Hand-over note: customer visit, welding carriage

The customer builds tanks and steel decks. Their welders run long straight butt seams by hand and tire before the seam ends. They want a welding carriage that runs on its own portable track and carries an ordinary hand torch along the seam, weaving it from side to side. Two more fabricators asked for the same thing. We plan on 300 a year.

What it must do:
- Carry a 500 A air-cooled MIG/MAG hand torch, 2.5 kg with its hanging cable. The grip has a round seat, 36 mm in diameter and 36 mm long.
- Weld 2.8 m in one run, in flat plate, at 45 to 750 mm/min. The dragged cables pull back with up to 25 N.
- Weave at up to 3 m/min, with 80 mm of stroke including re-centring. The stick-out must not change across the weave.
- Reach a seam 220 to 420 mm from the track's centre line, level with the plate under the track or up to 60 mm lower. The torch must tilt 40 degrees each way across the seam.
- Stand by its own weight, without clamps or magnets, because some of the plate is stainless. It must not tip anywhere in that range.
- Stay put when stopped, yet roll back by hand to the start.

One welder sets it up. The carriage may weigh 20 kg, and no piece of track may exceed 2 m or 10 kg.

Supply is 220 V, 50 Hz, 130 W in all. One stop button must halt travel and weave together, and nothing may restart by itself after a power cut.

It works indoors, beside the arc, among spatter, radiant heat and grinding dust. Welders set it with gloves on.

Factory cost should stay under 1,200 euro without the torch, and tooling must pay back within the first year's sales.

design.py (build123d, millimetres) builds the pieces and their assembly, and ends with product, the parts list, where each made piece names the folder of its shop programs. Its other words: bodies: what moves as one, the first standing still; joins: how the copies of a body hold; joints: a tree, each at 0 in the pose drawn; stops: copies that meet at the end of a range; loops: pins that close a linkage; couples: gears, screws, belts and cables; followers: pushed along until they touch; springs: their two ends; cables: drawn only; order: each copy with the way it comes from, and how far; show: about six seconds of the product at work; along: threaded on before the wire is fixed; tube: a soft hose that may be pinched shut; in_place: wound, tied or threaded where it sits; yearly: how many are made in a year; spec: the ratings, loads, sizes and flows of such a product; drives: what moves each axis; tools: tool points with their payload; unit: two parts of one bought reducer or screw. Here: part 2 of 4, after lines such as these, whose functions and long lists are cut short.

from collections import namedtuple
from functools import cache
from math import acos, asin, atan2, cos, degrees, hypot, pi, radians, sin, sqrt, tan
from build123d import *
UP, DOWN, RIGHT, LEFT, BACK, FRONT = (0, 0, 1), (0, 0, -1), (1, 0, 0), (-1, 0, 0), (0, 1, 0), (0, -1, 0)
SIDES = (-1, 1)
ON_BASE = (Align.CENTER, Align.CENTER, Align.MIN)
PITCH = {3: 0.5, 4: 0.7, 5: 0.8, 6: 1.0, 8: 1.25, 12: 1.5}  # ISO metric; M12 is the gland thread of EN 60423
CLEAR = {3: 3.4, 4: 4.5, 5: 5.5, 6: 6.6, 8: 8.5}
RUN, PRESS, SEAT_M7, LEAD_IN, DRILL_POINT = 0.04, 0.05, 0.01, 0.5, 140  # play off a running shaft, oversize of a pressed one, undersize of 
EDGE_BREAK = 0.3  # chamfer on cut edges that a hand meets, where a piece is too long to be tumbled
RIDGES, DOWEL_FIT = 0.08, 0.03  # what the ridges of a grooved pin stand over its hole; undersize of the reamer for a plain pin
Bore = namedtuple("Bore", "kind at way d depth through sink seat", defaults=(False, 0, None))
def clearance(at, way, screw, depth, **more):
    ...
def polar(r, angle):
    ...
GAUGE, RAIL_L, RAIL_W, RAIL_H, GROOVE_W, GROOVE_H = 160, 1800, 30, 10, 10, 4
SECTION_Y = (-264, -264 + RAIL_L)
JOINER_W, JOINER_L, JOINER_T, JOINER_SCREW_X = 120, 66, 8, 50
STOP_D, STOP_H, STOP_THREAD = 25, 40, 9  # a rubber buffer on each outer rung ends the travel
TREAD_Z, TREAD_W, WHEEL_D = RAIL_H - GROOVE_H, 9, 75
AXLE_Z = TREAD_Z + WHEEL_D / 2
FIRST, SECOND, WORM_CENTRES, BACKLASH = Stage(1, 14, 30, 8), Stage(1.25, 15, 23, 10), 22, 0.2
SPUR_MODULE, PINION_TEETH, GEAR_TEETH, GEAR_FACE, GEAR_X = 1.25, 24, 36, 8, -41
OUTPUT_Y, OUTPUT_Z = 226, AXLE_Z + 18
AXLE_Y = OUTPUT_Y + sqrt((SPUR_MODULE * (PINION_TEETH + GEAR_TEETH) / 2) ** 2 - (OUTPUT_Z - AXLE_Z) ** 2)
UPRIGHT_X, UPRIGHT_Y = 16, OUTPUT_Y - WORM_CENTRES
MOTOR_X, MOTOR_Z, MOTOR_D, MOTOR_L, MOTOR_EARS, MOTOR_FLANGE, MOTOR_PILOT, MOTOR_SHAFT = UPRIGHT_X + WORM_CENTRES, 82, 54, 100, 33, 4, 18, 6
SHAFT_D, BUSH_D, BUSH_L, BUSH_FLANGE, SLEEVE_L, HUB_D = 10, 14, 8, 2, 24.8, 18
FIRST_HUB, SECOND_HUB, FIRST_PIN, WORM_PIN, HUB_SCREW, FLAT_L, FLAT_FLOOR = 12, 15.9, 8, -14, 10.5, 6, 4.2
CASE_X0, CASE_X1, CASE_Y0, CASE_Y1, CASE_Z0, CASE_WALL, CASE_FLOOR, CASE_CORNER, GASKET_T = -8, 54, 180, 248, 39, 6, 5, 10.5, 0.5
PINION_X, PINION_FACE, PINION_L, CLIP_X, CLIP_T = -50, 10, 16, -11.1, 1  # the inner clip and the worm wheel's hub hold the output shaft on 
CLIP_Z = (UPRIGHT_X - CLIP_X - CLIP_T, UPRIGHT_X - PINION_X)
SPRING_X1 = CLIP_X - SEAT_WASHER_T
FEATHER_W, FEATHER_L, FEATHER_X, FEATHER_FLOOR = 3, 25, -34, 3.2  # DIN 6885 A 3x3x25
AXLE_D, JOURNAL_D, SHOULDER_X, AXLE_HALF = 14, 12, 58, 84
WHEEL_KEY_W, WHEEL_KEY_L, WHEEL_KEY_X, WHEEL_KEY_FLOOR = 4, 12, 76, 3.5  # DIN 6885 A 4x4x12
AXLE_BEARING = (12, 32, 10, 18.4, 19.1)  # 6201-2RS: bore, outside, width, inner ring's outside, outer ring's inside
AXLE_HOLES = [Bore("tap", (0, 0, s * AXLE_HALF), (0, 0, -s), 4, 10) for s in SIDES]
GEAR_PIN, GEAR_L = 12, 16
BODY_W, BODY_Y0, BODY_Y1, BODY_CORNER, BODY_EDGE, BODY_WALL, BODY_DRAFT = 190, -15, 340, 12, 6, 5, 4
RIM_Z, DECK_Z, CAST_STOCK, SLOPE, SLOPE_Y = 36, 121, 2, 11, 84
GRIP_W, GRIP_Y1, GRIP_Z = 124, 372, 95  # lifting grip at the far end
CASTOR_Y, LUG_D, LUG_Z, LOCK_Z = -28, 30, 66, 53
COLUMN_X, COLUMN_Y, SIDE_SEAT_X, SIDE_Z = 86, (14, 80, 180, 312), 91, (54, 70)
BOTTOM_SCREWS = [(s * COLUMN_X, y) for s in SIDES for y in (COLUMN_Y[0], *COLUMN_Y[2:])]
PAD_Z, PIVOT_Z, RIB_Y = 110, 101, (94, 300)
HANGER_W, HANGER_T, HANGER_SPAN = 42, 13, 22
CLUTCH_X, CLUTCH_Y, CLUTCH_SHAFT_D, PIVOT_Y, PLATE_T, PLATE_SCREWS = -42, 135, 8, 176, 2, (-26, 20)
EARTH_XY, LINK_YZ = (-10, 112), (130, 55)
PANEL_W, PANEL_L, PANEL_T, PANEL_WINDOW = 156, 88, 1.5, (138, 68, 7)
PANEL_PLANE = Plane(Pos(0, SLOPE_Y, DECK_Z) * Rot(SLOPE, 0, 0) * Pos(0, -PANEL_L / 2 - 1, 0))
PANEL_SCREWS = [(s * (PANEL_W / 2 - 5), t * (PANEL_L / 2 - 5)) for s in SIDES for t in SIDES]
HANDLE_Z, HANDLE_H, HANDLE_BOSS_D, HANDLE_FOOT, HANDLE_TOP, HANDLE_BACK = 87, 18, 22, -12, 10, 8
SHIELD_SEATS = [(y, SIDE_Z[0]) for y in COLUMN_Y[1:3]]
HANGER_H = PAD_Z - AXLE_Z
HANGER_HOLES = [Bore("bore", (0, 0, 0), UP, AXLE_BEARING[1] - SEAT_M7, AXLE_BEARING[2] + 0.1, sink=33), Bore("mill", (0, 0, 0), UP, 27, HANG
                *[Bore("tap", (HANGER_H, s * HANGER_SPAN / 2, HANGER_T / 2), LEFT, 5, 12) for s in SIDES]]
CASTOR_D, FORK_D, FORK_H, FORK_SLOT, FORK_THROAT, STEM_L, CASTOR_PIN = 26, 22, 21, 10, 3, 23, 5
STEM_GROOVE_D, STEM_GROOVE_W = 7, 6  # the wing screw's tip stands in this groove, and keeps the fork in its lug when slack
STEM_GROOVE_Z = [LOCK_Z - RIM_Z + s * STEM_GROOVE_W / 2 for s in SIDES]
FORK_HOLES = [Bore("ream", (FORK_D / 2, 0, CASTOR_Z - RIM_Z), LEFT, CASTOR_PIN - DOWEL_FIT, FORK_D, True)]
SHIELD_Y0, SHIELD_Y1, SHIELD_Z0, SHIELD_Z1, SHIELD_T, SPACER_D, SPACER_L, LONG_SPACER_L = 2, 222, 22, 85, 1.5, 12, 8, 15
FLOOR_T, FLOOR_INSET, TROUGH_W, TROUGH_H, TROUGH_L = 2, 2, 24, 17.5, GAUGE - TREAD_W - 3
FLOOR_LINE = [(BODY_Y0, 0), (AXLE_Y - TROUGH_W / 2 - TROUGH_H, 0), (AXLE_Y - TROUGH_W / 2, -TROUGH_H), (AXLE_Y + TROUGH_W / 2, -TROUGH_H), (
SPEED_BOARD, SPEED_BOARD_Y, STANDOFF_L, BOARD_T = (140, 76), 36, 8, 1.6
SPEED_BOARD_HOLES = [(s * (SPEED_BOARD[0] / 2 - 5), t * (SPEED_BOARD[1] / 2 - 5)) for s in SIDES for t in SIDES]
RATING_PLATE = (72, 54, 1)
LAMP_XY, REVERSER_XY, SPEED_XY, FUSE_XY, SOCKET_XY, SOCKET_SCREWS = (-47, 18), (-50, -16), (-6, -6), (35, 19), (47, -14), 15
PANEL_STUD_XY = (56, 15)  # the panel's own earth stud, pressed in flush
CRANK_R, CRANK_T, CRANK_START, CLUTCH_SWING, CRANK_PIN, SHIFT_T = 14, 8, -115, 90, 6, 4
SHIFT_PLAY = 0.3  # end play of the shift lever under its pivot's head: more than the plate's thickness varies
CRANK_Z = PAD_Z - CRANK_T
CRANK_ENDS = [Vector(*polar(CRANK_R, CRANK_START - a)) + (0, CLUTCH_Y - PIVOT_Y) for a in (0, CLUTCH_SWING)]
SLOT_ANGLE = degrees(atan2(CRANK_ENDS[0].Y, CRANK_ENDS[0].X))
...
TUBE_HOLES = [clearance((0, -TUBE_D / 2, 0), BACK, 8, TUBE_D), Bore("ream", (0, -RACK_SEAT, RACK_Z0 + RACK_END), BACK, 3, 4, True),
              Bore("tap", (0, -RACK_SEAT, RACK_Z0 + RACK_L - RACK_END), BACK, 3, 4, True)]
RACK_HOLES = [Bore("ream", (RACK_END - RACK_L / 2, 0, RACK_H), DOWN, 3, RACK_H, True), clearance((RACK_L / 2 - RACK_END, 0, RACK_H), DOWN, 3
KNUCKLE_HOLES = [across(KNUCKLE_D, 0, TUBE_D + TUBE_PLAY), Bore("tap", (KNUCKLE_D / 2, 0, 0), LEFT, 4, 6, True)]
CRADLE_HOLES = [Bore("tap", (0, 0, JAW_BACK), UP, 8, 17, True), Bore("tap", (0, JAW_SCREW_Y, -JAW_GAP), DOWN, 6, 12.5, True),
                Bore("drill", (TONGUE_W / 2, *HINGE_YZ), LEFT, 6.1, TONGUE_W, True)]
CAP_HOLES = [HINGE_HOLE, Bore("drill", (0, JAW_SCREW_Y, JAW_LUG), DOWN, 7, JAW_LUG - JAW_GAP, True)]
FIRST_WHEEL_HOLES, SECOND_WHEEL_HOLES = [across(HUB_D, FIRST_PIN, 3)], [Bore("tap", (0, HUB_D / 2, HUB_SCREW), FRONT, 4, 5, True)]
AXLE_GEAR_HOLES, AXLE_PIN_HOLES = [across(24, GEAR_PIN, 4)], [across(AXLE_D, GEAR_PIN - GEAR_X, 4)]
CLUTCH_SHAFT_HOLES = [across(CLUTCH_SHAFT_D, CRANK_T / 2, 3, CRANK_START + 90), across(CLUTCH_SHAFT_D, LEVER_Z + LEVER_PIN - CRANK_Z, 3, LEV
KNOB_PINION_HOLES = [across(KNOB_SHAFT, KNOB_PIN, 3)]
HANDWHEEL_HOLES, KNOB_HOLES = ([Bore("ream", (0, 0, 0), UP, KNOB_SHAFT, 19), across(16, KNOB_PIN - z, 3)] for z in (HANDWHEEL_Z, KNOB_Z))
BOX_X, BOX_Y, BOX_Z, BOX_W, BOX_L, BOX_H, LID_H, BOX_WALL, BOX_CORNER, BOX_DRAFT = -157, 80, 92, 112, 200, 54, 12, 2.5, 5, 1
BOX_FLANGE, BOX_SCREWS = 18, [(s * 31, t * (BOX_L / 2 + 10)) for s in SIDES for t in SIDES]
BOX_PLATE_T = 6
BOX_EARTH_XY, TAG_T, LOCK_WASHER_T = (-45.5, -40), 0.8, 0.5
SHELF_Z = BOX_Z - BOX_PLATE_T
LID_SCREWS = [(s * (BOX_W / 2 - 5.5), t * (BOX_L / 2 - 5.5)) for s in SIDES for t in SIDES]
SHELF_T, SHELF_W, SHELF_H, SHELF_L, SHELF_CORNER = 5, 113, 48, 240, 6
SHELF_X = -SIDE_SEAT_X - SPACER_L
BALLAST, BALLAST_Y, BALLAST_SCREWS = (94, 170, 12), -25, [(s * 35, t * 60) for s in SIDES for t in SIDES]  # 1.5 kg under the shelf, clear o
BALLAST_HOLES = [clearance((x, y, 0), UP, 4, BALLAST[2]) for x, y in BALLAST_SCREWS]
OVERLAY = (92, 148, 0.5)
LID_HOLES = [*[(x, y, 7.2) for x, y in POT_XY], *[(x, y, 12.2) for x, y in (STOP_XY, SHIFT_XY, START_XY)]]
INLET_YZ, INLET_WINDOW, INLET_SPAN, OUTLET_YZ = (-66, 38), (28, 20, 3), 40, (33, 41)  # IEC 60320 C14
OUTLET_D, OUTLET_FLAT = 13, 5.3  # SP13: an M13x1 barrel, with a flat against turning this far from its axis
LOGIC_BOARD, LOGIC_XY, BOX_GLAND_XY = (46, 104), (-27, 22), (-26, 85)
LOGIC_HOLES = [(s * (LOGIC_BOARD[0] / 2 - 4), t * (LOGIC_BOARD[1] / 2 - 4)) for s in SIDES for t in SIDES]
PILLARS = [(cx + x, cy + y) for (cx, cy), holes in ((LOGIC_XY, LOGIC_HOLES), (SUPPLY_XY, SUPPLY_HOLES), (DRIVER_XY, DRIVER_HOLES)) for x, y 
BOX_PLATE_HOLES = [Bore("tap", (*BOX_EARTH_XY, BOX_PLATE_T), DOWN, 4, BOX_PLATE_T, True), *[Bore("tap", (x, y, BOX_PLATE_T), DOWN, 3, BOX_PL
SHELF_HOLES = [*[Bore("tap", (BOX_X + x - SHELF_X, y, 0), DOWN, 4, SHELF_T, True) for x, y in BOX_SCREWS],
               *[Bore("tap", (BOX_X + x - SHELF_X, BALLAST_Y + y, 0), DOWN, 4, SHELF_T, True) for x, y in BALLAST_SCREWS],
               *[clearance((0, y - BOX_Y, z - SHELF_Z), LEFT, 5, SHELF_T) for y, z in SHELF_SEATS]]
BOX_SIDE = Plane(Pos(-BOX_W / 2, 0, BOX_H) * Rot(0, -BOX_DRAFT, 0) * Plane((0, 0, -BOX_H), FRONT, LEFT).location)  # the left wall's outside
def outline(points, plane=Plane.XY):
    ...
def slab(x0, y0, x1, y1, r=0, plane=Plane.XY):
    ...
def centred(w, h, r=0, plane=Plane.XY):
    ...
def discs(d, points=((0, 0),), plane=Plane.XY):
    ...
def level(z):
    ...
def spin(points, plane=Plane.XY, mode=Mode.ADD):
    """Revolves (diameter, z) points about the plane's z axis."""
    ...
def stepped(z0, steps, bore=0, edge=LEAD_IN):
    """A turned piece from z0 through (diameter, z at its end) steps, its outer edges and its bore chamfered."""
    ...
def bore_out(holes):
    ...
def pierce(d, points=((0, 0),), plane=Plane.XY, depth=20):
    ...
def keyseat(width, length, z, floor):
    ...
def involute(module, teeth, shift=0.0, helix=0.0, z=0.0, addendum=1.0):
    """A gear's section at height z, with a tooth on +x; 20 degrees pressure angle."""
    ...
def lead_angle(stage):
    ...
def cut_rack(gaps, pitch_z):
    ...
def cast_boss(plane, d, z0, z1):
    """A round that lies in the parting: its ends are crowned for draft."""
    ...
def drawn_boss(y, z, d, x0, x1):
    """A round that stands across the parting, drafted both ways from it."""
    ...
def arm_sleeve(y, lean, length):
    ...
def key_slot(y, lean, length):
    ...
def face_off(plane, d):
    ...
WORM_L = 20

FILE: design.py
def make_output_shaft():
    with BuildPart() as shaft:
        stepped(UPRIGHT_X - CASE_X1 - 1, [(SHAFT_D - RUN, UPRIGHT_X - PINION_X + 3)])
        for z in CLIP_Z:  # grooves for DIN 6799 8
            spin([(8, z), (12, z), (12, z + CLIP_T + 0.05), (8, z + CLIP_T + 0.05)], mode=Mode.SUBTRACT)
        keyseat(FEATHER_W, FEATHER_L, UPRIGHT_X - FEATHER_X, FEATHER_FLOOR)
        extrude(slab(-SHAFT_D, FLAT_FLOOR, SHAFT_D, SHAFT_D, 0, level(HUB_SCREW)), FLAT_L / 2, both=True, mode=Mode.SUBTRACT)
    return shaft.part


PINION_KEYWAY, WHEEL_KEYWAY = (FEATHER_W + 0.1, 6.4), (WHEEL_KEY_W + 0.05, 7.8)  # DIN 6885: width, and floor from the axis


def keyway(width, floor):
    extrude(slab(0, -width / 2, floor, width / 2), 40, both=True, mode=Mode.SUBTRACT)


def make_clutch_pinion():
    with BuildPart() as pinion:
        extrude(involute(SPUR_MODULE, PINION_TEETH), PINION_FACE, dir=UP)
        stepped(1, [(HUB_D, PINION_L)])
        bore_out([Bore("ream", (0, 0, PINION_L), DOWN, SHAFT_D, PINION_L, True, SHAFT_D + 0.6)])
        keyway(*PINION_KEYWAY)
    return pinion.part


SPRING_D, SPRING_WIRE, SPRING_L = 16, 1.2, SPRING_X1 - PINION_X - PINION_L
SPRING_FREE, SPRING_COILS = 29, 4  # 12 N in mesh, 31 N released


def make_clutch_spring():
    return ring(SPRING_D - 2 * SPRING_WIRE, SPRING_D, SPRING_L)


def make_axle_gear():
    with BuildPart() as gear:
        extrude(involute(SPUR_MODULE, GEAR_TEETH), GEAR_FACE, dir=UP)
        stepped(1, [(24, GEAR_L)])
        bore_out([Bore("ream", (0, 0, GEAR_L), DOWN, AXLE_D, GEAR_L, True, AXLE_D + 0.6), *AXLE_GEAR_HOLES])
    return gear.part


def make_axle():
    seat = SHOULDER_X + AXLE_BEARING[2] - 0.5
    with BuildPart() as axle:
        stepped(-AXLE_HALF, [(JOURNAL_D - RUN, -seat), (JOURNAL_D + 0.01, -SHOULDER_X), (AXLE_D, -GEAR_X - 1), (AXLE_D - RUN, SHOULDER_X), (JOURNAL_D + 0.01, seat), (JOURNAL_D - RUN, AXLE_HALF)])
        for s in SIDES:
            keyseat(WHEEL_KEY_W, WHEEL_KEY_L, s * WHEEL_KEY_X, WHEEL_KEY_FLOOR)
        bore_out(AXLE_HOLES + AXLE_PIN_HOLES)
    return axle.part


def make_drive_wheel():
    with BuildPart() as wheel:  # the tread is knurled
        stepped(SHOULDER_X + AXLE_BEARING[2] - GAUGE / 2, [(18, -9), (24, -TREAD_W / 2), (WHEEL_D, TREAD_W / 2)], JOURNAL_D)
        keyway(*WHEEL_KEYWAY)
    return wheel.part


def make_axle_hanger():
    with BuildPart() as hanger:
        with BuildSketch():
            Circle(HANGER_W / 2)
            add(slab(0, -HANGER_W / 2, HANGER_H, HANGER_W / 2))
        extrude(amount=HANGER_T)
        bore_out(HANGER_HOLES)
    return hanger.part


def make_castor_fork():
    with BuildPart() as fork:
        stepped(-FORK_H, [(FORK_D, 0), (10 - RUN, STEM_L)])
        spin([*((STEM_GROOVE_D, z) for z in STEM_GROOVE_Z), *((FORK_D, z) for z in STEM_GROOVE_Z[::-1])], mode=Mode.SUBTRACT)
        extrude(centred(FORK_SLOT, 2 * FORK_D, plane=level(-FORK_THROAT)), -FORK_H, mode=Mode.SUBTRACT)
        bore_out(FORK_HOLES)
    return fork.part


def make_castor_wheel():
    with BuildPart() as wheel:
        stepped(-TREAD_W / 2, [(CASTOR_D, TREAD_W / 2)], CASTOR_PIN + 0.05, edge=1)
    return wheel.part


def make_clutch_lever():
    with BuildPart() as lever:
        with BuildSketch(Plane.XZ) as blade:
            add(outline(LEVER_OUTLINE[::-1]))
            fillet(blade.vertices().filter_by(lambda v: v.Y > 10), 3)
        extrude(amount=LEVER_BLADE / 2, both=True)
        Cylinder(LEVER_HUB / 2, LEVER_HUB_H, align=ON_BASE)
        fillet([e for e in lever.edges().filter_by(Axis.Z) if 0 < e.center().X < LEVER_HUB / 2 and abs(e.center().Y) > 1], 3.5)
        bore_out(LEVER_HOLES)
    return lever.part


def make_clutch_plate():
    with BuildPart() as plate:
        with BuildSketch() as shield:
            add(outline([(-9, -37), (9, -37), (26, 12), (12, 29), (-12, 29), (-26, 12)]))
            fillet(shield.vertices(), 5)
        extrude(amount=PLATE_T)
        pierce(CLEAR[8])
        pierce(CLEAR[3], [(0, y) for y in PLATE_SCREWS])
    return plate.part


def make_clutch_shaft():
    with BuildPart() as shaft:
        stepped(0, [(CLUTCH_SHAFT_D - RUN, LEVER_Z + 10.5 - CRANK_Z)])
        bore_out(CLUTCH_SHAFT_HOLES)
    return shaft.part


def make_clutch_crank():
    with BuildPart() as crank:
        extrude(slab(-8, -8, CRANK_R + 7, 8, 5), CRANK_T)
        bore_out(CRANK_HOLES)
    return crank.part


def shift_arms():
    """The flat part of the shift lever, up to its bend."""
    far, near = (end.length for end in CRANK_ENDS)
    back, edge, bend = NOSE_X - YOKE_W, NOSE_X - NOSE_L, NOSE_Y - 1.5 * SHIFT_T
    with BuildSketch() as arms:
        add(outline([(8, 0), (edge, bend - 12), (edge, bend), (back, bend), (back, bend - 12), (-8, 0)]))
        SlotCenterPoint(polar(far / 2, SLOT_ANGLE), polar(far, SLOT_ANGLE), 15)
        Circle(10)
        SlotCenterPoint(polar((far + near) / 2, SLOT_ANGLE), polar(far - 0.1, SLOT_ANGLE), CRANK_PIN + 0.2, mode=Mode.SUBTRACT)
    return arms.sketch


YOKE_OUTLINE = [(NOSE_X - YOKE_W, -SHIFT_T), (NOSE_X - YOKE_W, NOSE_Z - NOSE_R[1]), (NOSE_X, NOSE_Z - NOSE_R[1]), (NOSE_X, NOSE_Z - NOSE_R[0]), (NOSE_X - YOKE_THROAT, NOSE_Z - NOSE_R[0]),
                (NOSE_X - YOKE_THROAT, NOSE_Z + NOSE_R[0]), (NOSE_X, NOSE_Z + NOSE_R[0]), (NOSE_X, NOSE_Z + NOSE_R[1]), (NOSE_X - NOSE_L, NOSE_Z + NOSE_R[1] + NOSE_L), (NOSE_X - NOSE_L, -SHIFT_T)]


def make_shift_lever():
    arms, bend = shift_arms(), NOSE_Y - 1.5 * SHIFT_T
    with BuildPart() as lever:
        extrude(arms, SHIFT_T)
        revolve(lever.faces().sort_by(Axis.Y)[-1], Axis((0, bend, -SHIFT_T), LEFT), 90)
        extrude(outline(YOKE_OUTLINE, Plane.XZ.offset(-NOSE_Y)), SHIFT_T / 2, both=True)
        bore_out(SHIFT_HOLES)
    return lever.part


def make_lever_pivot():
    with BuildPart() as pivot:
        stepped(-6, [(18, -SHIFT_T - SHIFT_PLAY), (8 - RUN, 0)], 5.2, edge=0.3)
    return pivot.part


DIAL_TICKS = [(Vector(*SPEED_XY) + polar(15, a), Vector(*SPEED_XY) + polar(19, a)) for a in range(-60, 241, 30)]


def make_travel_panel():
    with BuildPart() as panel:
        extrude(centred(PANEL_W, PANEL_L, 3), PANEL_T)
        pierce(CLEAR[3], PANEL_SCREWS + [(SOCKET_XY[0] + s * SOCKET_SCREWS, SOCKET_XY[1]) for s in SIDES])
        pierce(12.2, [LAMP_XY, REVERSER_XY, FUSE_XY])
        pierce(7.2, [SPEED_XY])
        pierce(20.4, [SOCKET_XY])
        pierce(4, [PANEL_STUD_XY])
        with BuildSketch(level(PANEL_T)):
            with Locations(*[Location((a + b) / 2, degrees(atan2(b.Y - a.Y, b.X - a.X))) for a, b in DIAL_TICKS]):
                Rectangle(4, 0.2)
        extrude(amount=-0.3, mode=Mode.SUBTRACT)
    return panel.part


def make_rating_plate():
    with BuildPart() as plate:
        extrude(centred(*RATING_PLATE[:2], 2), RATING_PLATE[2])
    return plate.part


def floor_plan():
    with BuildSketch() as plan:
        add(slab(FLOOR_INSET - BODY_W / 2, BODY_Y0 + FLOOR_INSET, BODY_W / 2 - FLOOR_INSET, BODY_Y1 - FLOOR_INSET, 10))
        add(slab(FLOOR_INSET - GRIP_W / 2, AXLE_Y, GRIP_W / 2 - FLOOR_INSET, GRIP_Y1 - FLOOR_INSET, 7))
        with Locations(*[(s * (TROUGH_L / 2 + 15), AXLE_Y) for s in SIDES]):
            RectangleRounded(30, WHEEL_D + 2, 1, mode=Mode.SUBTRACT)
        add([*discs(CLEAR[4] + 0.5, BOTTOM_SCREWS), *discs(CLEAR[3], [(x, SPEED_BOARD_Y + y) for x, y in SPEED_BOARD_HOLES])], mode=Mode.SUBTRACT)
    return plan.sketch


def make_bottom_cover():
    plan = floor_plan()
    with BuildPart() as cover:
        with BuildSketch(Plane.YZ):
            with BuildLine():
                FilletPolyline(*[(y, z + FLOOR_T / 2) for y, z in FLOOR_LINE], radius=1.5 * FLOOR_T)
            trace(line_width=FLOOR_T)
        extrude(amount=BODY_W / 2, both=True)
        extrude(plan, 2 * TROUGH_H, both=True, mode=Mode.INTERSECT)
        underside = cover.faces().filter_by(Plane.XY).filter_by_position(Axis.Z, -0.1, 0.1)
        chamfer([e for f in underside for e in f.outer_wire().edges() if abs(e.center().Y - AXLE_Y) > WHEEL_D / 2 + 2], EDGE_BREAK)
    return cover.part


def make_heat_shield():
    with BuildPart() as shield:
        extrude(slab(SHIELD_Y0, SHIELD_Z0, SHIELD_Y1, SHIELD_Z1, 14), SHIELD_T)
        chamfer(shield.edges().filter_by(Plane.XY), EDGE_BREAK)
        pierce(CLEAR[5], SHIELD_SEATS)
    return shield.part


def make_spacer(length=SPACER_L, screw=5):
    with BuildPart() as spacer:
        stepped(0, [(SPACER_D, length)], CLEAR[screw])
    return spacer.part


def make_long_spacer():
    return make_spacer(LONG_SPACER_L)


def board(size, holes):
    with BuildPart() as bare:
        extrude(centred(*size), BOARD_T)
        pierce(3.2, holes)
    return bare.part


def make_speed_board():
    # Half-wave thyristor control with a zener reference, load compensation, a current limit and the run relay; a relay on the tractor's mains has its contact in the link
    return board(SPEED_BOARD, SPEED_BOARD_HOLES)


# ---------------------------------------------------------------- Weave slide
def base_profile():
    """The 20 x 80 extrusion: T-slots above, below and at the sides, two screw ports, a void between two solid webs."""
    tee = [(-3, 11), (-3, 8.2), (-5.5, 8.2), (-5.5, 7.4), (-2.3, 4.2), (2.3, 4.2), (5.5, 7.4), (5.5, 8.2), (3, 8.2), (3, 11)]
    with BuildSketch() as profile:
        with Locations((0, BASE_Z0 + BASE_H / 2)):
            RectangleRounded(SLIDE_W, BASE_H, 1)
            RectangleRounded(18, 14, 2, mode=Mode.SUBTRACT)
            with Locations(*[Location((s * PORT_Y, 0), a) for s in SIDES for a in (0, 180, -90 * s)]):
                Polygon(*tee, align=None, mode=Mode.SUBTRACT)
            with GridLocations(2 * PORT_Y, 0, 2, 1):
                Circle((4 - PITCH[4]) / 2, mode=Mode.SUBTRACT)
    return profile.sketch


def make_slide_base():
    with BuildPart() as base:
        extrude(Plane.YZ.offset(BASE_X0) * base_profile(), BASE_X1 - BASE_X0)
        bore_out([h._replace(through=h.through or h.way != DOWN) for h in BASE_HOLES])
    return base.part


def make_bearing_block():
    with BuildPart() as block:
        extrude(slab(-SLIDE_W / 2, BASE_Z1, SLIDE_W / 2, SUPPORT_TOP, 0, Plane.YZ), SUPPORT_T)
        chamfer(block.edges().filter_by(Axis.X).group_by(Axis.Z)[-1], 6)
        extrude([slab(s * 28 - 12, BASE_Z1, s * 28 + 12, -7, 0, Plane.YZ) for s in SIDES], -SUPPORT_TOE)
        bore_out(SUPPORT_HOLES)
    return block.part


def make_end_plate():
    with BuildPart() as plate:
        extrude(slab(-SLIDE_W / 2, BASE_Z0, SLIDE_W / 2, END_TOP, 1, Plane.YZ), END_T)
        bore_out(END_PLATE_HOLES)
    return plate.part


def make_motor_plate():
    with BuildPart() as plate:
        extrude(slab(-SLIDE_W / 2, BASE_Z0, SLIDE_W / 2, MOTOR_PLATE_TOP, 0, Plane.YZ), -END_T)
        chamfer(plate.edges().filter_by(Axis.X).group_by(Axis.Z)[-1], 10)
        bore_out(MOTOR_PLATE_HOLES)
    return plate.part


def make_moving_block():
    with BuildPart() as block:
        extrude(centred(BLOCK_L, SLIDE_W, plane=level(BASE_Z1 + 1)), BLOCK_TOP - BASE_Z1 - 1)
        extrude(slab(*NUT_RECESS, Plane.YZ.offset(-BLOCK_L / 2)), NUT_FLANGE_T, mode=Mode.SUBTRACT)
        bore_out(BLOCK_HOLES)
    return block.part


BEARING_SPACER_L = SUPPORT_T - 2 * FIXED_BEARING[2] - PRELOAD


def bearing_spacer_blank(stock):
    with BuildPart() as spacer:  # between the inner rings of the fixed pair
        stepped(-stock, [(FIXED_BEARING[3], BEARING_SPACER_L + stock)], FIXED_BEARING[0] + 0.1, edge=0.2 + stock)
    return spacer.part


def make_bearing_spacer():
    return bearing_spacer_blank(0)


ROD_L = BASE_X1 - BASE_X0 + 2 * (ROD_SEAT - 1)


def make_guide_rod():
    with BuildPart() as rod:
        stepped(0, [(ROD_D, ROD_L)])
    return rod.part


# ---------------------------------------------------------------- Torch holder
def make_post_foot():
    with BuildPart() as foot:
        stepped(0, [(FOOT_D, FOOT_T), (FOOT_SPIGOT + PRESS, FOOT_H)], edge=1)
        bore_out(FOOT_HOLES)
    return foot.part


def make_post():
    with BuildPart() as post:
        stepped(0, [(POST_TUBE, ARM_Z - CLAMP_H / 2 - POST_Z), (POST_D, POST_L)], FOOT_SPIGOT - 1)  # the loosened clamp turns on the shoulder
        bore_out([Bore("bore", (0, 0, 0), UP, FOOT_SPIGOT, FOOT_H - FOOT_T + 1, sink=FOOT_SPIGOT + 1), *POST_HOLES])
    return post.part


@cache
def cross_clamp_casting():
    with BuildPart() as casting:
        with BuildSketch(Plane.YZ) as ear:
            add(outline([(EAR_Y - 11, -11), (-12, -24), (-12, 19), (EAR_Y - 11, 11)]))
            fillet(ear.vertices().group_by(Axis.X)[0], 9)
        extrude(amount=EAR_W / 2, both=True, taper=CAST_DRAFT)
        cast_boss(Plane.XY, SLEEVE_D, -CLAMP_H / 2 - CAST_STOCK - 0.5, CLAMP_H / 2 + CAST_STOCK + 0.5)
        cast_boss(Plane((0, 0, -1), RIGHT, BACK), 30, 0, ARM_OFFSET)
        arm_sleeve(ARM_OFFSET, KNOB_LEAN, CLAMP_L)
    return casting.part


def make_cross_clamp():
    with BuildPart() as clamp:
        add(cross_clamp_casting())
        for s in SIDES:
            face_off(Plane((0, 0, s * CLAMP_H / 2), z_dir=(0, 0, s)), SLEEVE_D + 1)
        face_off(pinion_plane(ARM_OFFSET, KNOB_LEAN).offset(BOSS_L), BOSS_D + 1)
        bore_out(CROSS_CLAMP_HOLES)
        key_slot(ARM_OFFSET, KNOB_LEAN, CLAMP_L)
        extrude(slab(-SLIT / 2, 2 * EAR_Y, SLIT / 2, 0), CLAMP_H, both=True, mode=Mode.SUBTRACT)
        extrude(slab(-SLEEVE_D, -SLEEVE_D / 2 - 1, (SWIVEL_PIN + RIDGES) / 2, SLEEVE_D / 2 + 1, 0, level(-CLAMP_H / 2)), SWIVEL_STEP, mode=Mode.SUBTRACT)  # room for the swivel pin
    return clamp.part


@cache
def height_housing_casting():
    with BuildPart() as casting:
        extrude(slab(LUG_Y - 7, GUIDE_Z0 + 1, -TUBE_OFFSET, GUIDE_Z1 - 1, 6, Plane.YZ), LUG_W / 2, both=True, taper=CAST_DRAFT)
        cast_boss(Plane((0, -TUBE_OFFSET, 0)), GUIDE_D, GUIDE_Z0 - CAST_STOCK - 0.5, GUIDE_Z1 + CAST_STOCK + 0.5)
        drawn_boss(LIFT_Y, LIFT_Z, BOSS_D + 1, -BOSS_L, 15)
        drawn_boss(-TUBE_OFFSET, TUBE_LOCK_Z, 12, -5, TUBE_LOCK_BOSS)
        cast_boss(Plane((0, 0, -2), RIGHT, FRONT), 24, 0, TUBE_OFFSET)
        arm_sleeve(0, KNOB_LEAN - TUBE_LEAN, SADDLE_L)
    return casting.part


RACK_WAY = (RACK_W + 0.15, RACK_SEAT + RACK_H + 0.3)


def make_height_housing():
    with BuildPart() as housing:
        add(height_housing_casting())
        for z, way in ((GUIDE_Z0, DOWN), (GUIDE_Z1, UP)):
            face_off(Plane((0, -TUBE_OFFSET, z), z_dir=way), GUIDE_D + 1)
        face_off(pinion_plane(0, KNOB_LEAN - TUBE_LEAN).offset(BOSS_L), BOSS_D + 1)
        bore_out(SADDLE_HOLES)
        key_slot(0, KNOB_LEAN - TUBE_LEAN, SADDLE_L)
        for width, reach in (RACK_WAY, (SLIT, 40)):
            extrude(slab(-width / 2, -TUBE_OFFSET - reach, width / 2, -TUBE_OFFSET), 40, both=True, mode=Mode.SUBTRACT)
    return housing.part

def arm_blank():
    with BuildPart() as blank:
        stepped(-ARM_L / 2, [(ARM_D, ARM_L / 2)], ARM_BORE)
    return blank.part


def make_cross_arm():
    with BuildPart() as arm:
        add(arm_blank(), rotation=(0, 90, 0))
        with BuildSketch(Plane.XZ.offset(ARM_KEYWAY_FLOOR)) as groove:
            with Locations((sum(ARM_KEYWAY_X) / 2, 0)):
                SlotOverall(ARM_KEYWAY_X[1] - ARM_KEYWAY_X[0], ARM_KEYWAY)
        extrude(amount=ARM_D, mode=Mode.SUBTRACT)
        with BuildSketch(Plane.XZ.offset(ARM_KEYWAY_LIP - EDGE_BREAK)):
            add(groove.sketch_local)
        extrude(amount=1, taper=-45, mode=Mode.SUBTRACT)
        cut_rack(ARM_GAPS, ARM_D / 2 - RACK_MODULE)
    return arm.part


def make_arm_key():
    with BuildPart() as key:
        with BuildSketch():
            SlotOverall(KEY_L, KEY_W)
        extrude(amount=-KEY_H)
        bore_out(KEY_HOLES)
    return key.part


def make_lock_pad():
    return pin(LOCK_PAD_D, LOCK_PAD_L)


def make_rack_pinion():
    with BuildPart() as pinion:
        extrude(involute(RACK_MODULE, KNOB_TEETH, KNOB_SHIFT, z=-KNOB_FACE / 2), KNOB_FACE, dir=UP)
        stepped(0, [(KNOB_SHAFT - RUN, KNOB_SHAFT_L)])
        extrude(discs(COLLAR_D), COLLAR_Z)
        bore_out(KNOB_PINION_HOLES)
    return pinion.part


def make_pinion_bush():
    with BuildPart() as bush:
        stepped(COLLAR_Z, [(BOSS_BORE + PRESS, BOSS_L), (19, BOSS_L + BUSH_FLANGE)], KNOB_SHAFT)
    return bush.part


def make_handwheel():
    with BuildPart() as wheel:
        rim = HANDWHEEL_H - HANDWHEEL_T
        spin([(0, 0), (15, 0), (16, 0.5), (16, rim - 8), (26, rim), (HANDWHEEL_D - 2, rim), (HANDWHEEL_D, rim + 1), (HANDWHEEL_D, HANDWHEEL_H - 2), (HANDWHEEL_D - 8, HANDWHEEL_H), (0, HANDWHEEL_H)])
        with PolarLocations(HANDWHEEL_D / 2 + LOBE_R - LOBE_DEPTH, LOBES):
            Cylinder(LOBE_R, HANDWHEEL_H, align=ON_BASE, mode=Mode.SUBTRACT)
        bore_out(HANDWHEEL_HOLES)
    return wheel.part


HEIGHT_KNOB_RIM = (16, 25)


def make_height_knob():
    with BuildPart() as knob:  # the rim is knurled
        stepped(0, [(16, HEIGHT_KNOB_RIM[0]), (26, HEIGHT_KNOB_RIM[1])], edge=1)
        bore_out(KNOB_HOLES)
    return knob.part


def make_height_tube():
    with BuildPart() as tube:
        stepped(-TUBE_TAIL, [(TUBE_D, TUBE_L - TUBE_TAIL)], TUBE_BORE)
        with BuildSketch(Plane.XZ.offset(RACK_SEAT)):
            SlotCenterPoint((0, RACK_Z0 + RACK_L / 2), (0, RACK_Z0), RACK_W + 0.05)
        extrude(amount=RACK_H, mode=Mode.SUBTRACT)
        bore_out(TUBE_HOLES)
    return tube.part


def make_height_rack():
    with BuildPart() as rack:
        Box(RACK_L, RACK_W, RACK_H, align=ON_BASE)
        cut_rack(RACK_GAPS, RACK_H - RACK_MODULE)
        bore_out(RACK_HOLES)
    return rack.part


def make_knuckle():
    with BuildPart() as knuckle:
        stepped(-KNUCKLE_BACK, [(KNUCKLE_D, KNUCKLE_FRONT)], KNUCKLE_BORE)
        bore_out(KNUCKLE_HOLES)
    return knuckle.part


def cradle_blank():
    side = [(JAW_Y0, -14), (-22, -14), (-15, JAW_BACK), (15, JAW_BACK), (22, -14), (JAW_Y1, -14), (JAW_Y1, -JAW_GAP), (JAW_Y0, -JAW_GAP)]
    with BuildPart() as cradle:
        with BuildSketch(Plane.YZ) as jaw:
            add(outline(side))
            fillet(jaw.vertices().filter_by(lambda v: abs(abs(v.X) - 22) < 0.1), 7)
        extrude(amount=JAW_W / 2, both=True)
        with BuildSketch(Plane.YZ) as tongue:
            add(slab(HINGE_YZ[0] - TONGUE_L / 2, -JAW_GAP, HINGE_YZ[0] + TONGUE_L / 2, HINGE_YZ[1] + 8))
            fillet(tongue.vertices().group_by(Axis.Y)[-1], 6)
        extrude(amount=TONGUE_W / 2, both=True)
        pierce(JAW_SEAT, plane=Plane.YZ)
    return cradle.part


def make_torch_cradle():
    with BuildPart() as cradle:
        add(cradle_blank())
        bore_out(CRADLE_HOLES)
    return cradle.part


CAP_SLOT = (-TONGUE_W / 2 - 0.2, HINGE_YZ[0] - 11, TONGUE_W / 2 + 0.2, JAW_Y1 + 12, 3.5)


def make_torch_cap():
    heel = [(0, JAW_GAP), (13, 11), (22.5, JAW_GAP), (JAW_Y1 - 4, JAW_GAP), (JAW_Y1, JAW_GAP + 4)]  # cut back to swing past the handle and the cradle
    side = [(JAW_Y0, JAW_GAP), *heel, (JAW_Y1, JAW_TOP - 7), (JAW_Y1 - 12, JAW_TOP), (CAP_STEP, JAW_TOP), (CAP_STEP, JAW_LUG), (JAW_Y0, JAW_LUG)]
    with BuildPart() as cap:
        extrude(outline(side, Plane.YZ), JAW_W / 2, both=True)
        pierce(JAW_SEAT, plane=Plane.YZ)
        extrude(slab(*CAP_SLOT), JAW_TOP, mode=Mode.SUBTRACT)
        bore_out(CAP_HOLES)
    return cap.part


def make_cap_sleeve():
    return make_spacer(CAP_SLEEVE_L, 6)


# ---------------------------------------------------------------- Weave controller
SHELF_GLAND_D = 22


def make_shelf():
    with BuildPart() as shelf:
        with BuildSketch(Plane.XZ) as angle:
            add(outline([(0, 0), (-SHELF_W, 0), (-SHELF_W, -SHELF_T), (-SHELF_T, -SHELF_T), (-SHELF_T, -SHELF_H), (0, -SHELF_H)]))
            fillet(angle.vertices().sort_by_distance((-SHELF_T, -SHELF_T, 0))[0], SHELF_T)
            fillet(angle.vertices().sort_by_distance((0, 0, 0))[0], 2 * SHELF_T)
        extrude(amount=SHELF_L / 2, both=True)
        fillet([e for e in shelf.edges() if abs(e.length - SHELF_T) < 0.01], SHELF_CORNER)
        pierce(6, [(BOX_X + BOX_EARTH_XY[0] - SHELF_X, BOX_EARTH_XY[1])])
        pierce(SHELF_GLAND_D, [(LINK_YZ[0] - BOX_Y, LINK_YZ[1] - SHELF_Z)], Plane.YZ)
        pierce(SHELF_GLAND_D, [(BOX_X + BOX_GLAND_XY[0] - SHELF_X, BOX_GLAND_XY[1])])
        bore_out(SHELF_HOLES)
    return shelf.part


def make_box_plate():
    with BuildPart() as plate:
        extrude(centred(BOX_W, BOX_L + 2 * BOX_FLANGE, 6), BOX_PLATE_T)
        pierce(CLEAR[4], BOX_SCREWS)
        pierce(SHELF_GLAND_D, [BOX_GLAND_XY])
        bore_out(BOX_PLATE_HOLES)
    return plate.part


def make_ballast():
    with BuildPart() as ballast:
        extrude(centred(*BALLAST[:2], 5), BALLAST[2])
        bore_out(BALLAST_HOLES)
    return ballast.part


def make_lid_overlay():
    with BuildPart() as overlay:
        extrude(centred(*OVERLAY[:2], 3, Plane((0, 4, 0))), OVERLAY[2])
        for x, y, d in LID_HOLES:
            pierce(d + 0.3, [(x, y)])
    return overlay.part


def make_logic_board():
    return board(LOGIC_BOARD, LOGIC_HOLES)


# ---------------------------------------------------------------- Standard parts
@cache
def ring(bore, outside, width):
    with BuildPart() as plain:
        spin([(bore, 0), (outside, 0), (outside, width), (bore, width)])
    return plain.part


def hexagon(flats, z=0):
    return outline([(*polar(flats / sqrt(3), 60 * k), z) for k in range(6)])


HEADS = {"ISO4762": {3: (5.5, 3), 4: (7, 4), 5: (8.5, 5), 6: (10, 6)}, "ISO7045": {3: (5.6, 2.4), 4: (8, 3.1), 5: (9.5, 3.7)},
         "ISO7380": {4: (7.6, 2.2), 5: (9.5, 2.75), 6: (10.5, 3.3)}, "TAPPING": {2.9: (5.5, 2.4), 3.5: (6.6, 2.9)}}


@cache
def screw(standard, d, length):
    with BuildPart() as part:
        spin([(0, -length), (0.8 * d, -length), (d, 0.1 * d - length), (d, 0), (0, 0)])
        if standard == "ISO4017":
            extrude(hexagon(13), 5.3)
        elif standard == "ISO10642":
            spin([(0, -0.62 * d), (d, -0.62 * d), (2.24 * d, 0), (0, 0)])
            extrude(hexagon(0.6 * d), -0.4 * d, mode=Mode.SUBTRACT)
        elif standard == "ISO4026":
            extrude(hexagon(d / 2), -d / 2, mode=Mode.SUBTRACT)
        else:
            wide, high = HEADS[standard][d]
            shoulder, crown = (0.9, 0.9) if standard == "ISO4762" else (0.45, 0.6)
            spin([(0, 0), (wide, 0), (wide, shoulder * high), (crown * wide, high), (0, high)])
            if standard in ("ISO4762", "ISO7380"):
                extrude(hexagon(0.75 * d, high), -0.55 * high, mode=Mode.SUBTRACT)
            else:
                extrude([centred(*arm, plane=level(high)) for arm in ((d, d / 5), (d / 5, d))], -0.55 * high, mode=Mode.SUBTRACT)
    return part.part


@cache
def nut(d, flats, high):
    with BuildPart() as part:
        extrude(hexagon(flats), high)
        pierce(d)
    return part.part


@cache
def pin(d, length):
    with BuildPart() as part:
        stepped(0, [(d, length)], edge=0.3)
    return part.part


def grooved_pin(d, length):
    """ISO 8740, for an H11 hole; its three swaged ridges are drawn as an even oversize"""
    return pin(d + RIDGES, length)


@cache
def feather_key(width, length):
    with BuildPart() as key:
        with BuildSketch():
            SlotOverall(length, width + 0.03)  # tight in its seat, as with P9
        extrude(amount=width)
    return key.part


def make_e_clip():
    with BuildPart() as clip:
        add(ring(8, 16, CLIP_T))
        extrude(slab(0, -3.4, 9, 3.4), CLIP_T, mode=Mode.SUBTRACT)
    return clip.part


WING_SPAN = {4: 19, 5: 25, 6: 32}


@cache
def wing_screw(d, length):
    """DIN 316."""
    with BuildPart() as part:
        spin([(0, -length), (0.8 * d, -length), (d, 0.1 * d - length), (d, 0), (2 * d, 0), (1.6 * d, 1.2 * d), (0, 1.2 * d)])
        with BuildSketch(Plane.XZ):
            for s in SIDES:
                SlotCenterPoint((s * (WING_SPAN[d] / 4 - 0.1 * d), 1.4 * d), (s * (WING_SPAN[d] / 2 - 0.6 * d), 2 * d), 1.2 * d)
        extrude(amount=0.2 * d, both=True)
    return part.part


def inner_ring(bearing):
    return ring(bearing[0], bearing[3], bearing[2])


def outer_ring(bearing):
    return ring(bearing[4], bearing[1], bearing[2])


def round_unit(*points):
    with BuildPart() as unit:
        spin(list(points))
    return unit.part


def make_rail_stop():
    return round_unit((6, 0), (STOP_D, 0), (STOP_D, STOP_H - 1), (STOP_D - 2, STOP_H), (0, STOP_H), (0, STOP_THREAD), (6, STOP_THREAD))


def make_disc_spring():
    bore, outside, thick = DISC_SPRING  # drawn free; the knob squeezes it
    return round_unit((outside, 0), (outside, thick), (bore, DISC_FREE), (bore, DISC_FREE - thick))


def make_locknut():
    with BuildPart() as locknut:
        extrude(hexagon(14, -5.5), 4.5)
        extrude(discs(FIXED_BEARING[3] - 0.1), -1)
        pierce(FIXED_BEARING[0])
    return locknut.part


def make_pillar():
    with BuildPart() as pillar:
        extrude(hexagon(5.5), STANDOFF_L)
        extrude(discs(3), -8)
        extrude(discs(3, plane=level(STANDOFF_L)), -6, mode=Mode.SUBTRACT)
    return pillar.part


def make_gland():
    with BuildPart() as gland:
        spin([(6, -8), (12, -8), (12, 5.5), (16.8, 5.5), (16.8, 16), (12, 22), (6, 22)])
        add(nut(6, 15, 3.5))
    return gland.part


def make_clamp_lever():
    with BuildPart() as lever:
        spin([(0, -25), (5, -25), (6, -24.5), (6, 0), (12, 0), (12, 5), (9, 7), (9, 12), (13, 13), (13, 20), (10, 22), (0, 22)])
        spin([(0, 0), (8, 0), (6, 38), (9, 41), (10, 45), (8, 49), (0, 51)], Plane((0, 0, 16.5), z_dir=(1, 0, 0.04)))
    return lever.part


# ---------------------------------------------------------------- Bought units
def make_travel_motor():
    with BuildPart() as motor:
        with BuildSketch():
            SlotOverall(2 * MOTOR_EARS + 10, 20)
        extrude(amount=-MOTOR_FLANGE)
        spin([(0, -MOTOR_L), (MOTOR_D - 8, -MOTOR_L), (MOTOR_D, 4 - MOTOR_L), (MOTOR_D, 0), (MOTOR_PILOT - RUN, 0), (MOTOR_PILOT - RUN, 3),
              (MOTOR_SHAFT, 3), (MOTOR_SHAFT, -10), (33, -10), (33, -82), (MOTOR_SHAFT, -82), (MOTOR_SHAFT, -95), (0, -95)])
        pierce(CLEAR[4], [(s * MOTOR_EARS, 0) for s in SIDES])
    return motor.part


def make_travel_armature():
    with BuildPart() as armature:
        stepped(-94, [(MOTOR_SHAFT - RUN, -81.9), (32, -10.1), (MOTOR_SHAFT - RUN, UPRIGHT_Y - CASE_Y0 + WORM_L / 2)])
        bore_out([across(MOTOR_SHAFT, UPRIGHT_Y - CASE_Y0 + WORM_PIN, 2)])
    return armature.part


def worm_wheel(stage, hub, holes):
    """A throated wheel: rim and tooth gaps curve round the worm, the gaps at its lead angle."""
    helix, module = lead_angle(stage), stage.module
    tip = module * (stage.teeth / cos(radians(helix)) / 2 + 1)
    sector = outline([(0, 0), *(polar(tip + module / 2, s * 180 / stage.teeth) for s in SIDES)])
    section = sector - involute(module, stage.teeth, helix=helix, addendum=1.5).rotate(Axis.Z, 180 / stage.teeth)
    hob_axis = Axis((WORM_CENTRES + stage.worm_d / 2, 0, 0), BACK)
    gap = Solid.revolve(section.face().rotate(hob_axis, -30), 60, hob_axis).rotate(Axis.X, -helix)
    with BuildPart() as wheel:
        stepped(-stage.face / 2, [(2 * tip + module, stage.face / 2), (HUB_D, hub)], SHAFT_D)
        Torus(WORM_CENTRES, WORM_CENTRES - tip, mode=Mode.SUBTRACT)
        with PolarLocations(0, stage.teeth, 180 / stage.teeth):
            add(gap, mode=Mode.SUBTRACT)
        bore_out(holes)
    return wheel.part


def make_first_worm_wheel():
    return worm_wheel(FIRST, FIRST_HUB, FIRST_WHEEL_HOLES)


def make_second_worm_wheel():
    return worm_wheel(SECOND, SECOND_HUB, SECOND_WHEEL_HOLES)


def make_stepper():
    with BuildPart() as motor:
        extrude(centred(NEMA_W, NEMA_W, 3), -STEPPER_L)
        extrude([centred(20, 20, 4, Plane((1.2 * x, 1.2 * y, -STEPPER_FLANGE))) for x, y in NEMA_HOLES], -STEPPER_L, mode=Mode.SUBTRACT)
        for z in (-11, 9 - STEPPER_L):  # seams between the stack and the end bells
            extrude(centred(60, 60, plane=level(z)) - centred(NEMA_W - 0.8, NEMA_W - 0.8, plane=level(z)), 0.5, mode=Mode.SUBTRACT)
        extrude(discs(NEMA_PILOT), 1.6)
        spin([(0, 2), (STEPPER_SHAFT + RUN, 2), (STEPPER_SHAFT + RUN, -9), (31, -9), (31, -42), (0, -42)], mode=Mode.SUBTRACT)
        pierce(5, NEMA_HOLES)
    return motor.part


def make_stepper_rotor():
    with BuildPart() as rotor:
        stepped(-41.9, [(30, -9.1), (STEPPER_SHAFT, 20.6)])
    return rotor.part


def make_coupling():
    with BuildPart() as coupling:
        spin([(STEPPER_SHAFT, 0), (COUPLING_D, 0), (COUPLING_D, COUPLING_L), (8, COUPLING_L), (8, 13), (STEPPER_SHAFT, 13)])
        for z in (8, 11, 14, 17):
            spin([(14, z - 0.4), (22, z - 0.4), (22, z + 0.4), (14, z + 0.4)], mode=Mode.SUBTRACT)
    return coupling.part


def make_ball_screw():
    with BuildPart() as spindle:  # SFK1204, bought with its ends machined; the ball track is drawn as rings
        stepped(COUPLING_X + 14, [(8, SUPPORT_X - 6.5), (FIXED_BEARING[0], SUPPORT_X + SUPPORT_T), (12, BASE_X1 - 0.5), (10, BASE_X1 + 1), (FREE_BEARING[0], BASE_X1 + 8)], edge=0.3)
        with Locations(*[(0, 0, z) for z in range(SUPPORT_X + SUPPORT_T + SCREW_LEAD, BASE_X1 - 2, SCREW_LEAD)]):
            Torus(6.3, 1.25, mode=Mode.SUBTRACT)
    return spindle.part


def make_ball_nut():
    with BuildPart() as body:
        with BuildSketch():
            Circle(NUT_FLANGE / 2)
            Rectangle(NUT_FLANGE, NUT_FLATS, mode=Mode.INTERSECT)
        extrude(amount=NUT_FLANGE_T)
        extrude(discs(NUT_D - RUN), NUT_L)
        pierce(12.05, depth=NUT_L)
        bore_out([clearance((x, y, 0), UP, 3, NUT_FLANGE_T, seat=NUT_SEAT) for x, y in NUT_HOLES])
    return body.part


def tub(rim, wall=0):
    """The box's or lid's outside, or with a wall its room, from the rim at that height to the closed end at z = 0."""
    way = 1 if rim > 0 else -1
    with BuildPart() as block:
        extrude(centred(BOX_W - 2 * wall, BOX_L - 2 * wall, BOX_CORNER - wall, Plane((0, 0, rim), RIGHT, (0, 0, -way))), abs(rim) - wall, taper=BOX_DRAFT)
    return block.part


def outlet_barrel(play=0.0):
    with BuildSketch() as barrel:
        Circle(OUTLET_D / 2 + play)
        add(slab(-OUTLET_D, OUTLET_FLAT + play, OUTLET_D, OUTLET_D), mode=Mode.SUBTRACT)
    return barrel.sketch


def make_controller_box():
    """A catalogue enclosure, ordered with its holes cut; the sealing cord under its lid is undrawn"""
    inlet, outlet = (Plane(BOX_SIDE.location * Pos(-y, z)) for y, z in (INLET_YZ, OUTLET_YZ))
    windows = [centred(*INLET_WINDOW, inlet), (outlet * outlet_barrel(0.1)).face(), *discs(CLEAR[3], [(s * INLET_SPAN / 2, 0) for s in SIDES], inlet)]
    with BuildPart() as post:
        extrude(centred(13.6, 13.6, plane=level(1)), BOX_H - 1, taper=BOX_DRAFT)
        fillet([e for e in post.edges() if abs(e.tangent_at().Z) > 0.9], 3)
    with BuildPart() as box:
        add(tub(BOX_H))
        add(tub(BOX_H, BOX_WALL), mode=Mode.SUBTRACT)
        with GridLocations(BOX_W - 6, BOX_L - 6, 2, 2):
            add(post.part)
        add(tub(BOX_H), mode=Mode.INTERSECT)
        with Locations(*LID_SCREWS):  # the corner posts are cored from below
            Cone(2.9, 2.1, BOX_H - 13.5, align=ON_BASE, mode=Mode.SUBTRACT)
        for xy in LID_SCREWS:
            spin([(0, BOX_H), (2.9, BOX_H), (2.7, BOX_H - 11), (0, BOX_H - 11)], Plane((*xy, 0)), Mode.SUBTRACT)
        pierce(12.4, [BOX_GLAND_XY, BOX_EARTH_XY])
        pierce(CLEAR[3], PILLARS)
        for window in windows:
            extrude(window, BOX_WALL + 1, both=True, mode=Mode.SUBTRACT)
    return box.part


def make_controller_lid():
    with BuildPart() as lid:
        add(tub(-LID_H))
        fillet(lid.edges().group_by(Axis.Z)[-1], 1)
        add(tub(-LID_H, BOX_WALL), mode=Mode.SUBTRACT)
        for xy in LID_SCREWS:
            spin([(0, -1), (7.6, -1), (7, -LID_H), (0, -LID_H)], Plane((*xy, 0)))
            spin([(0, 0), (3.8, 0), (4.2, -LID_H), (0, -LID_H)], Plane((*xy, 0)), Mode.SUBTRACT)
        for x, y, d in LID_HOLES:
            pierce(d, [(x, y)])
    return lid.part


def make_motor_socket():
    barrel = outlet_barrel()
    with BuildPart() as socket:
        spin([(0, -14), (10, -14), (10, 0), (19, 0), (19, 3), (13, 3), (13, 10), (0, 10)])
        extrude(barrel, -8)
    return socket.part


def make_potentiometer():
    return round_unit((0, -9), (17, -9), (17, 0), (7, 0), (7, 6.5), (6, 6.5), (6, 15), (0, 15))


def fluted_knob(skirt, d, high):
    with BuildPart() as knob:
        spin([(13, 0), (skirt, 0), (skirt, 2), (d, 4.5), (d - 3, high - 1), (d - 5, high), (0, high), (0, 13), (5.97, 13), (5.97, 5), (8, 5), (8, 2), (13, 2)])
        with BuildSketch(level(5)):
            with PolarLocations(d / 2 + 0.6, 10):
                Circle(1.8)
        extrude(amount=high, mode=Mode.SUBTRACT)
    return knob.part


def panel_unit(body_d, depth, *head):
    """A switch, lamp or fuse holder with an M12 x 1 bush; its shoulder lies at z = 0, under the panel."""
    return round_unit((0, -depth), (body_d, -depth), (body_d, 0), (12, 0), (12, 7), *head)


def make_toggle():
    return panel_unit(20, 18, (9, 10), (5.5, 12), (6.5, 28), (4, 30), (0, 30))


def make_mains_socket():
    with BuildPart() as socket:
        spin([(0, -16), (20, -16), (20, 0), (38, 0), (38, 3), (24, 3), (24, 12), (20, 12), (20, 2), (0, 2)])
        extrude(slab(-15, -33, 15, -16, 3), 7)  # its dust cap, folded open
        pierce(CLEAR[3], [(s * SOCKET_SCREWS, 0) for s in SIDES])
    return socket.part


def make_mains_inlet():
    with BuildPart() as inlet:
        with BuildSketch():
            SlotOverall(INLET_SPAN + 9, 22)
        extrude(amount=3)
        extrude(centred(INLET_WINDOW[0] - 0.6, INLET_WINDOW[1] - 0.6, 3), -20)
        extrude(centred(23, 16, 2, level(3)), -16, mode=Mode.SUBTRACT)
        pierce(CLEAR[3], [(s * INLET_SPAN / 2, 0) for s in SIDES])
    return inlet.part


def make_inlet_plug():
    with BuildPart() as plug:
        extrude(centred(23 + PRESS, 16 + PRESS, 2), -16)
        extrude(centred(28, 19, 4), 26, taper=3)
        spin([(0, 0), (14, 0), (11, 18), (0, 18)], Plane((0, 0, 19), z_dir=(0, 1, 0.3)))
    return plug.part


def flanged_module(size, body, holes):
    with BuildPart() as module:
        extrude(centred(*size[:2], 2), BOARD_T)
        extrude(centred(*body, 2), size[2])
        pierce(CLEAR[3], holes)
    return module.part


# The torch's grip, as rows along it: x, lower and upper edge, half thickness.
GRIP_REAR = [(-65, -14, 19, 16), (-54, -20, 22, 18), (-43, -22, 20, 18), (-33, -17, 16, 17), (-24, -17, 16, 17), (-16, -18.5, 18.5, 18.5)]
GRIP_FRONT = [(16, -18.5, 18.5, 18.5), (28, -18, 21, 18), (44, -17, 19, 18), (60, -18, 18, 18), (75, -23, 20, 18), (88, -26, 19, 17), (97, -14, 15, 13)]
GRIP_SCREWS, GRIP_SCREW_Z = [(-60, 20), (-27, -5), (88, -9)], 8


def make_torch_handle():
    with BuildPart() as handle:
        extrude(discs(JAW_SEAT, plane=Plane.YZ), 18, both=True)
        for rows in (GRIP_REAR, GRIP_FRONT):
            loft([slab(low, -half, high, half, 0.85 * half, Plane.YZ.offset(x)) for x, low, high, half in rows])
        extrude([*discs(12, [(-60, 20)]), *discs(15, [(72, 16)]), *discs(11, [(88, 16)])], 11, both=True)
        for x, y, d in ((72, 16, 9), (88, 16, 5)):
            extrude(discs(d, [(x, y)], level(6)), 20, mode=Mode.SUBTRACT)
        with BuildSketch() as trigger:
            add(outline([(24, -10), (34, -28), (36, -40), (58, -32), (90, -28), (90, -10)]))
            fillet(trigger.vertices(), 1.5)
        extrude(amount=8, both=True)
        bore_out([Bore("drill", (x, y, 20), DOWN, 3, 20, seat=(6.2, 20 - GRIP_SCREW_Z)) for x, y in GRIP_SCREWS])
        extrude(discs(NECK_D, [(NECK_Y, 0)], Plane.YZ.offset(80)), 30, mode=Mode.SUBTRACT)
    return handle.part


NECK_END = Plane((NECK_STRAIGHT + NECK_R * sin(radians(NECK_BEND)), NECK_Y - NECK_R * (1 - cos(radians(NECK_BEND))), 0), UP, (*polar(1, -NECK_BEND), 0))
GUARD_PLANE, GUARD_L = Plane((-84, 0, 0), UP, (*polar(-1, 14), 0)), 86


def make_torch_neck():
    with BuildPart() as neck:
        with BuildLine():
            Line((80, NECK_Y), (NECK_STRAIGHT, NECK_Y))
            JernArc((NECK_STRAIGHT, NECK_Y), (1, 0), NECK_R, -NECK_BEND)
        sweep(discs(NECK_D, [(NECK_Y, 0)], Plane.YZ.offset(80)))
        spin([(0, 0), (NECK_D, 0), (NECK_D, 34), (20, 35), (20, 43), (12, 43), (12, 92), (0, 92)], NECK_END)
    return neck.part


def make_torch_insulator():
    with BuildPart() as insulator:
        spin([(12, 43), (22, 43), (22, 54), (12, 54)])
        bore_out([Bore("drill", (11, 0, 48.5), LEFT, 4, 3)])
    return insulator.part


def make_torch_boot():
    with BuildPart() as boot:
        spin([(0, 0), (30, 0), (30, 12), (24, 21), (0, 21)], Plane((GRIP_REAR[0][0], 2, 0), UP, LEFT))
        spin([(0, -4), (21, -4), (16, GUARD_L), (0, GUARD_L)], GUARD_PLANE)
        for k in range(11):  # the coils of the spring guard, drawn as rings
            with Locations(GUARD_PLANE.offset(6 + 7.6 * k).location * Rot(8, 0, 0)):
                Torus(10.9 - 0.21 * k, 1.5)
    return boot.part


CORD_D, TAPE_X, TAPE_W, TAPE_YZ = 7, -24, 18, (-43, HANDLE_H / 2 + 3.7)


def make_cord_tape():
    with BuildPart() as tape:
        for t, mode in ((0.5, Mode.ADD), (0, Mode.SUBTRACT)):
            with BuildSketch(Plane.YZ) as loop:
                add(slab(TAPE_YZ[0] - 11 - t, -HANDLE_H / 2 - t, TAPE_YZ[0] + 11 + t, TAPE_YZ[1] + 3.7 + t))
                fillet(loop.vertices().group_by(Axis.Y)[-1], 10.5 + t)
                fillet(loop.vertices().group_by(Axis.Y)[0], 5.5 + t)
            extrude(amount=TAPE_W / 2, both=True, mode=mode)
    return tape.part


# ---------------------------------------------------------------- Places
def at(origin, z=UP, x=None):
    return Plane(origin, x_dir=x, z_dir=z).location


def head(hole, lift=0):
    """Where a screw's head bears over a hole: on the counterbore's floor, or lift above the mouth."""
    return at(Vector(hole.at) + Vector(hole.way) * ((hole.seat[1] if hole.seat else 0) - lift), -Vector(hole.way))


def through(hole, length):
    """A pin of that length, centred in a cross hole."""
    return at(Vector(hole.at) + Vector(hole.way) * (hole.depth - length) / 2, hole.way)


def up(z):
    return Pos(0, 0, z)


def meshed(offset):
    """Turns a rack pinion so that a tooth stands in the gap that lies offset along its x."""
    return Rot(0, 0, -degrees(2 * offset / (RACK_MODULE * KNOB_TEETH)) % (360 / KNOB_TEETH))


FLIP = Rot(180, 0, 0)
JOINER = Pos(0, sum(SECTION_Y) / 2, RAIL_H - JOINER_T)
SPUR_LINE = degrees(atan2(AXLE_Z - OUTPUT_Z, AXLE_Y - OUTPUT_Y))
AXLE = at((0, AXLE_Y, AXLE_Z), LEFT, (0, *polar(1, SPUR_LINE * (1 + PINION_TEETH / GEAR_TEETH) + 180 / GEAR_TEETH)))
AXLE_ENDS = [AXLE, AXLE * FLIP]
HANGERS = [at((s * SHOULDER_X, AXLE_Y, AXLE_Z), (s, 0, 0), UP) for s in SIDES]
OUTPUT = at((UPRIGHT_X, OUTPUT_Y, OUTPUT_Z), LEFT, FRONT)
UPRIGHT = at((UPRIGHT_X, UPRIGHT_Y, OUTPUT_Z), UP, BACK)
FIRST_WHEEL = Pos(UPRIGHT_X, UPRIGHT_Y, MOTOR_Z)
MOTOR, MOTOR_WORM = (at((MOTOR_X, y, MOTOR_Z), BACK, LEFT) for y in (CASE_Y0, UPRIGHT_Y))
BUSHES = [Pos(UPRIGHT_X, UPRIGHT_Y, CASE_Z0), at((CASE_X0, OUTPUT_Y, OUTPUT_Z), RIGHT), at((CASE_X1, OUTPUT_Y, OUTPUT_Z), LEFT), Pos(UPRIGHT_X, UPRIGHT_Y, DECK_Z)]
CRANK, LEVER = Pos(CLUTCH_X, CLUTCH_Y, CRANK_Z) * Rot(0, 0, CRANK_START), Pos(CLUTCH_X, CLUTCH_Y, LEVER_Z) * Rot(0, 0, LEVER_ANGLE)
PIVOT = Pos(CLUTCH_X, PIVOT_Y, PIVOT_Z)
FORKS = [Pos(s * GAUGE / 2, CASTOR_Y, RIM_Z) for s in SIDES]
HANDLE, PANEL = Pos(0, CASTOR_Y, HANDLE_Z), PANEL_PLANE.location
SOCKET = PANEL * Pos(*SOCKET_XY, PANEL_T)
SPEED = Pos(0, SPEED_BOARD_Y, RIM_Z + STANDOFF_L)
SHIELD_X = (SIDE_SEAT_X + LONG_SPACER_L, SIDE_SEAT_X + LONG_SPACER_L + SHIELD_T + SPACER_L)
SLIDE = Pos(0, SLIDE_Y, SLIDE_Z)
SUPPORT, BLOCK, MOTOR_PLATE, END_PLATE = (SLIDE * Pos(x, 0, 0) for x in (SUPPORT_X, POST_X, BASE_X0, BASE_X1))
ALONG_SCREW = SLIDE * at((0, 0, 0), RIGHT, BACK)
STEPPER, NUT = ALONG_SCREW * up(BASE_X0 - END_T), ALONG_SCREW * up(POST_X - BLOCK_L / 2)
FIXED_SEATS = [ALONG_SCREW * up(x) for x in (SUPPORT_X, SUPPORT_X + SUPPORT_T - FIXED_BEARING[2])]
POST, CLAMP = Pos(POST_X, SLIDE_Y, POST_Z), Pos(POST_X, SLIDE_Y, ARM_Z)
SADDLE = Pos(SADDLE_X, SLIDE_Y + ARM_OFFSET, ARM_Z) * Rot(-TUBE_LEAN, 0, 0)
TUBE = SADDLE * Pos(0, -TUBE_OFFSET, -PIVOT_DROP)
RACK = TUBE * at((0, -RACK_SEAT, RACK_Z0 + RACK_L / 2), FRONT, UP)
PINIONS = [CLAMP * pinion_plane(ARM_OFFSET, KNOB_LEAN).location * meshed(POST_X - ARM_X),
           SADDLE * pinion_plane(0, KNOB_LEAN - TUBE_LEAN).location * meshed(SADDLE_X - ARM_X),
           SADDLE * at((0, LIFT_Y, LIFT_Z), LEFT, UP) * meshed(RACK_Z0 + RACK_L / 2 - PIVOT_DROP - LIFT_Z)]
SLEEVES = [(CLAMP, ARM_OFFSET, KNOB_LEAN), (SADDLE, 0, KNOB_LEAN - TUBE_LEAN)]
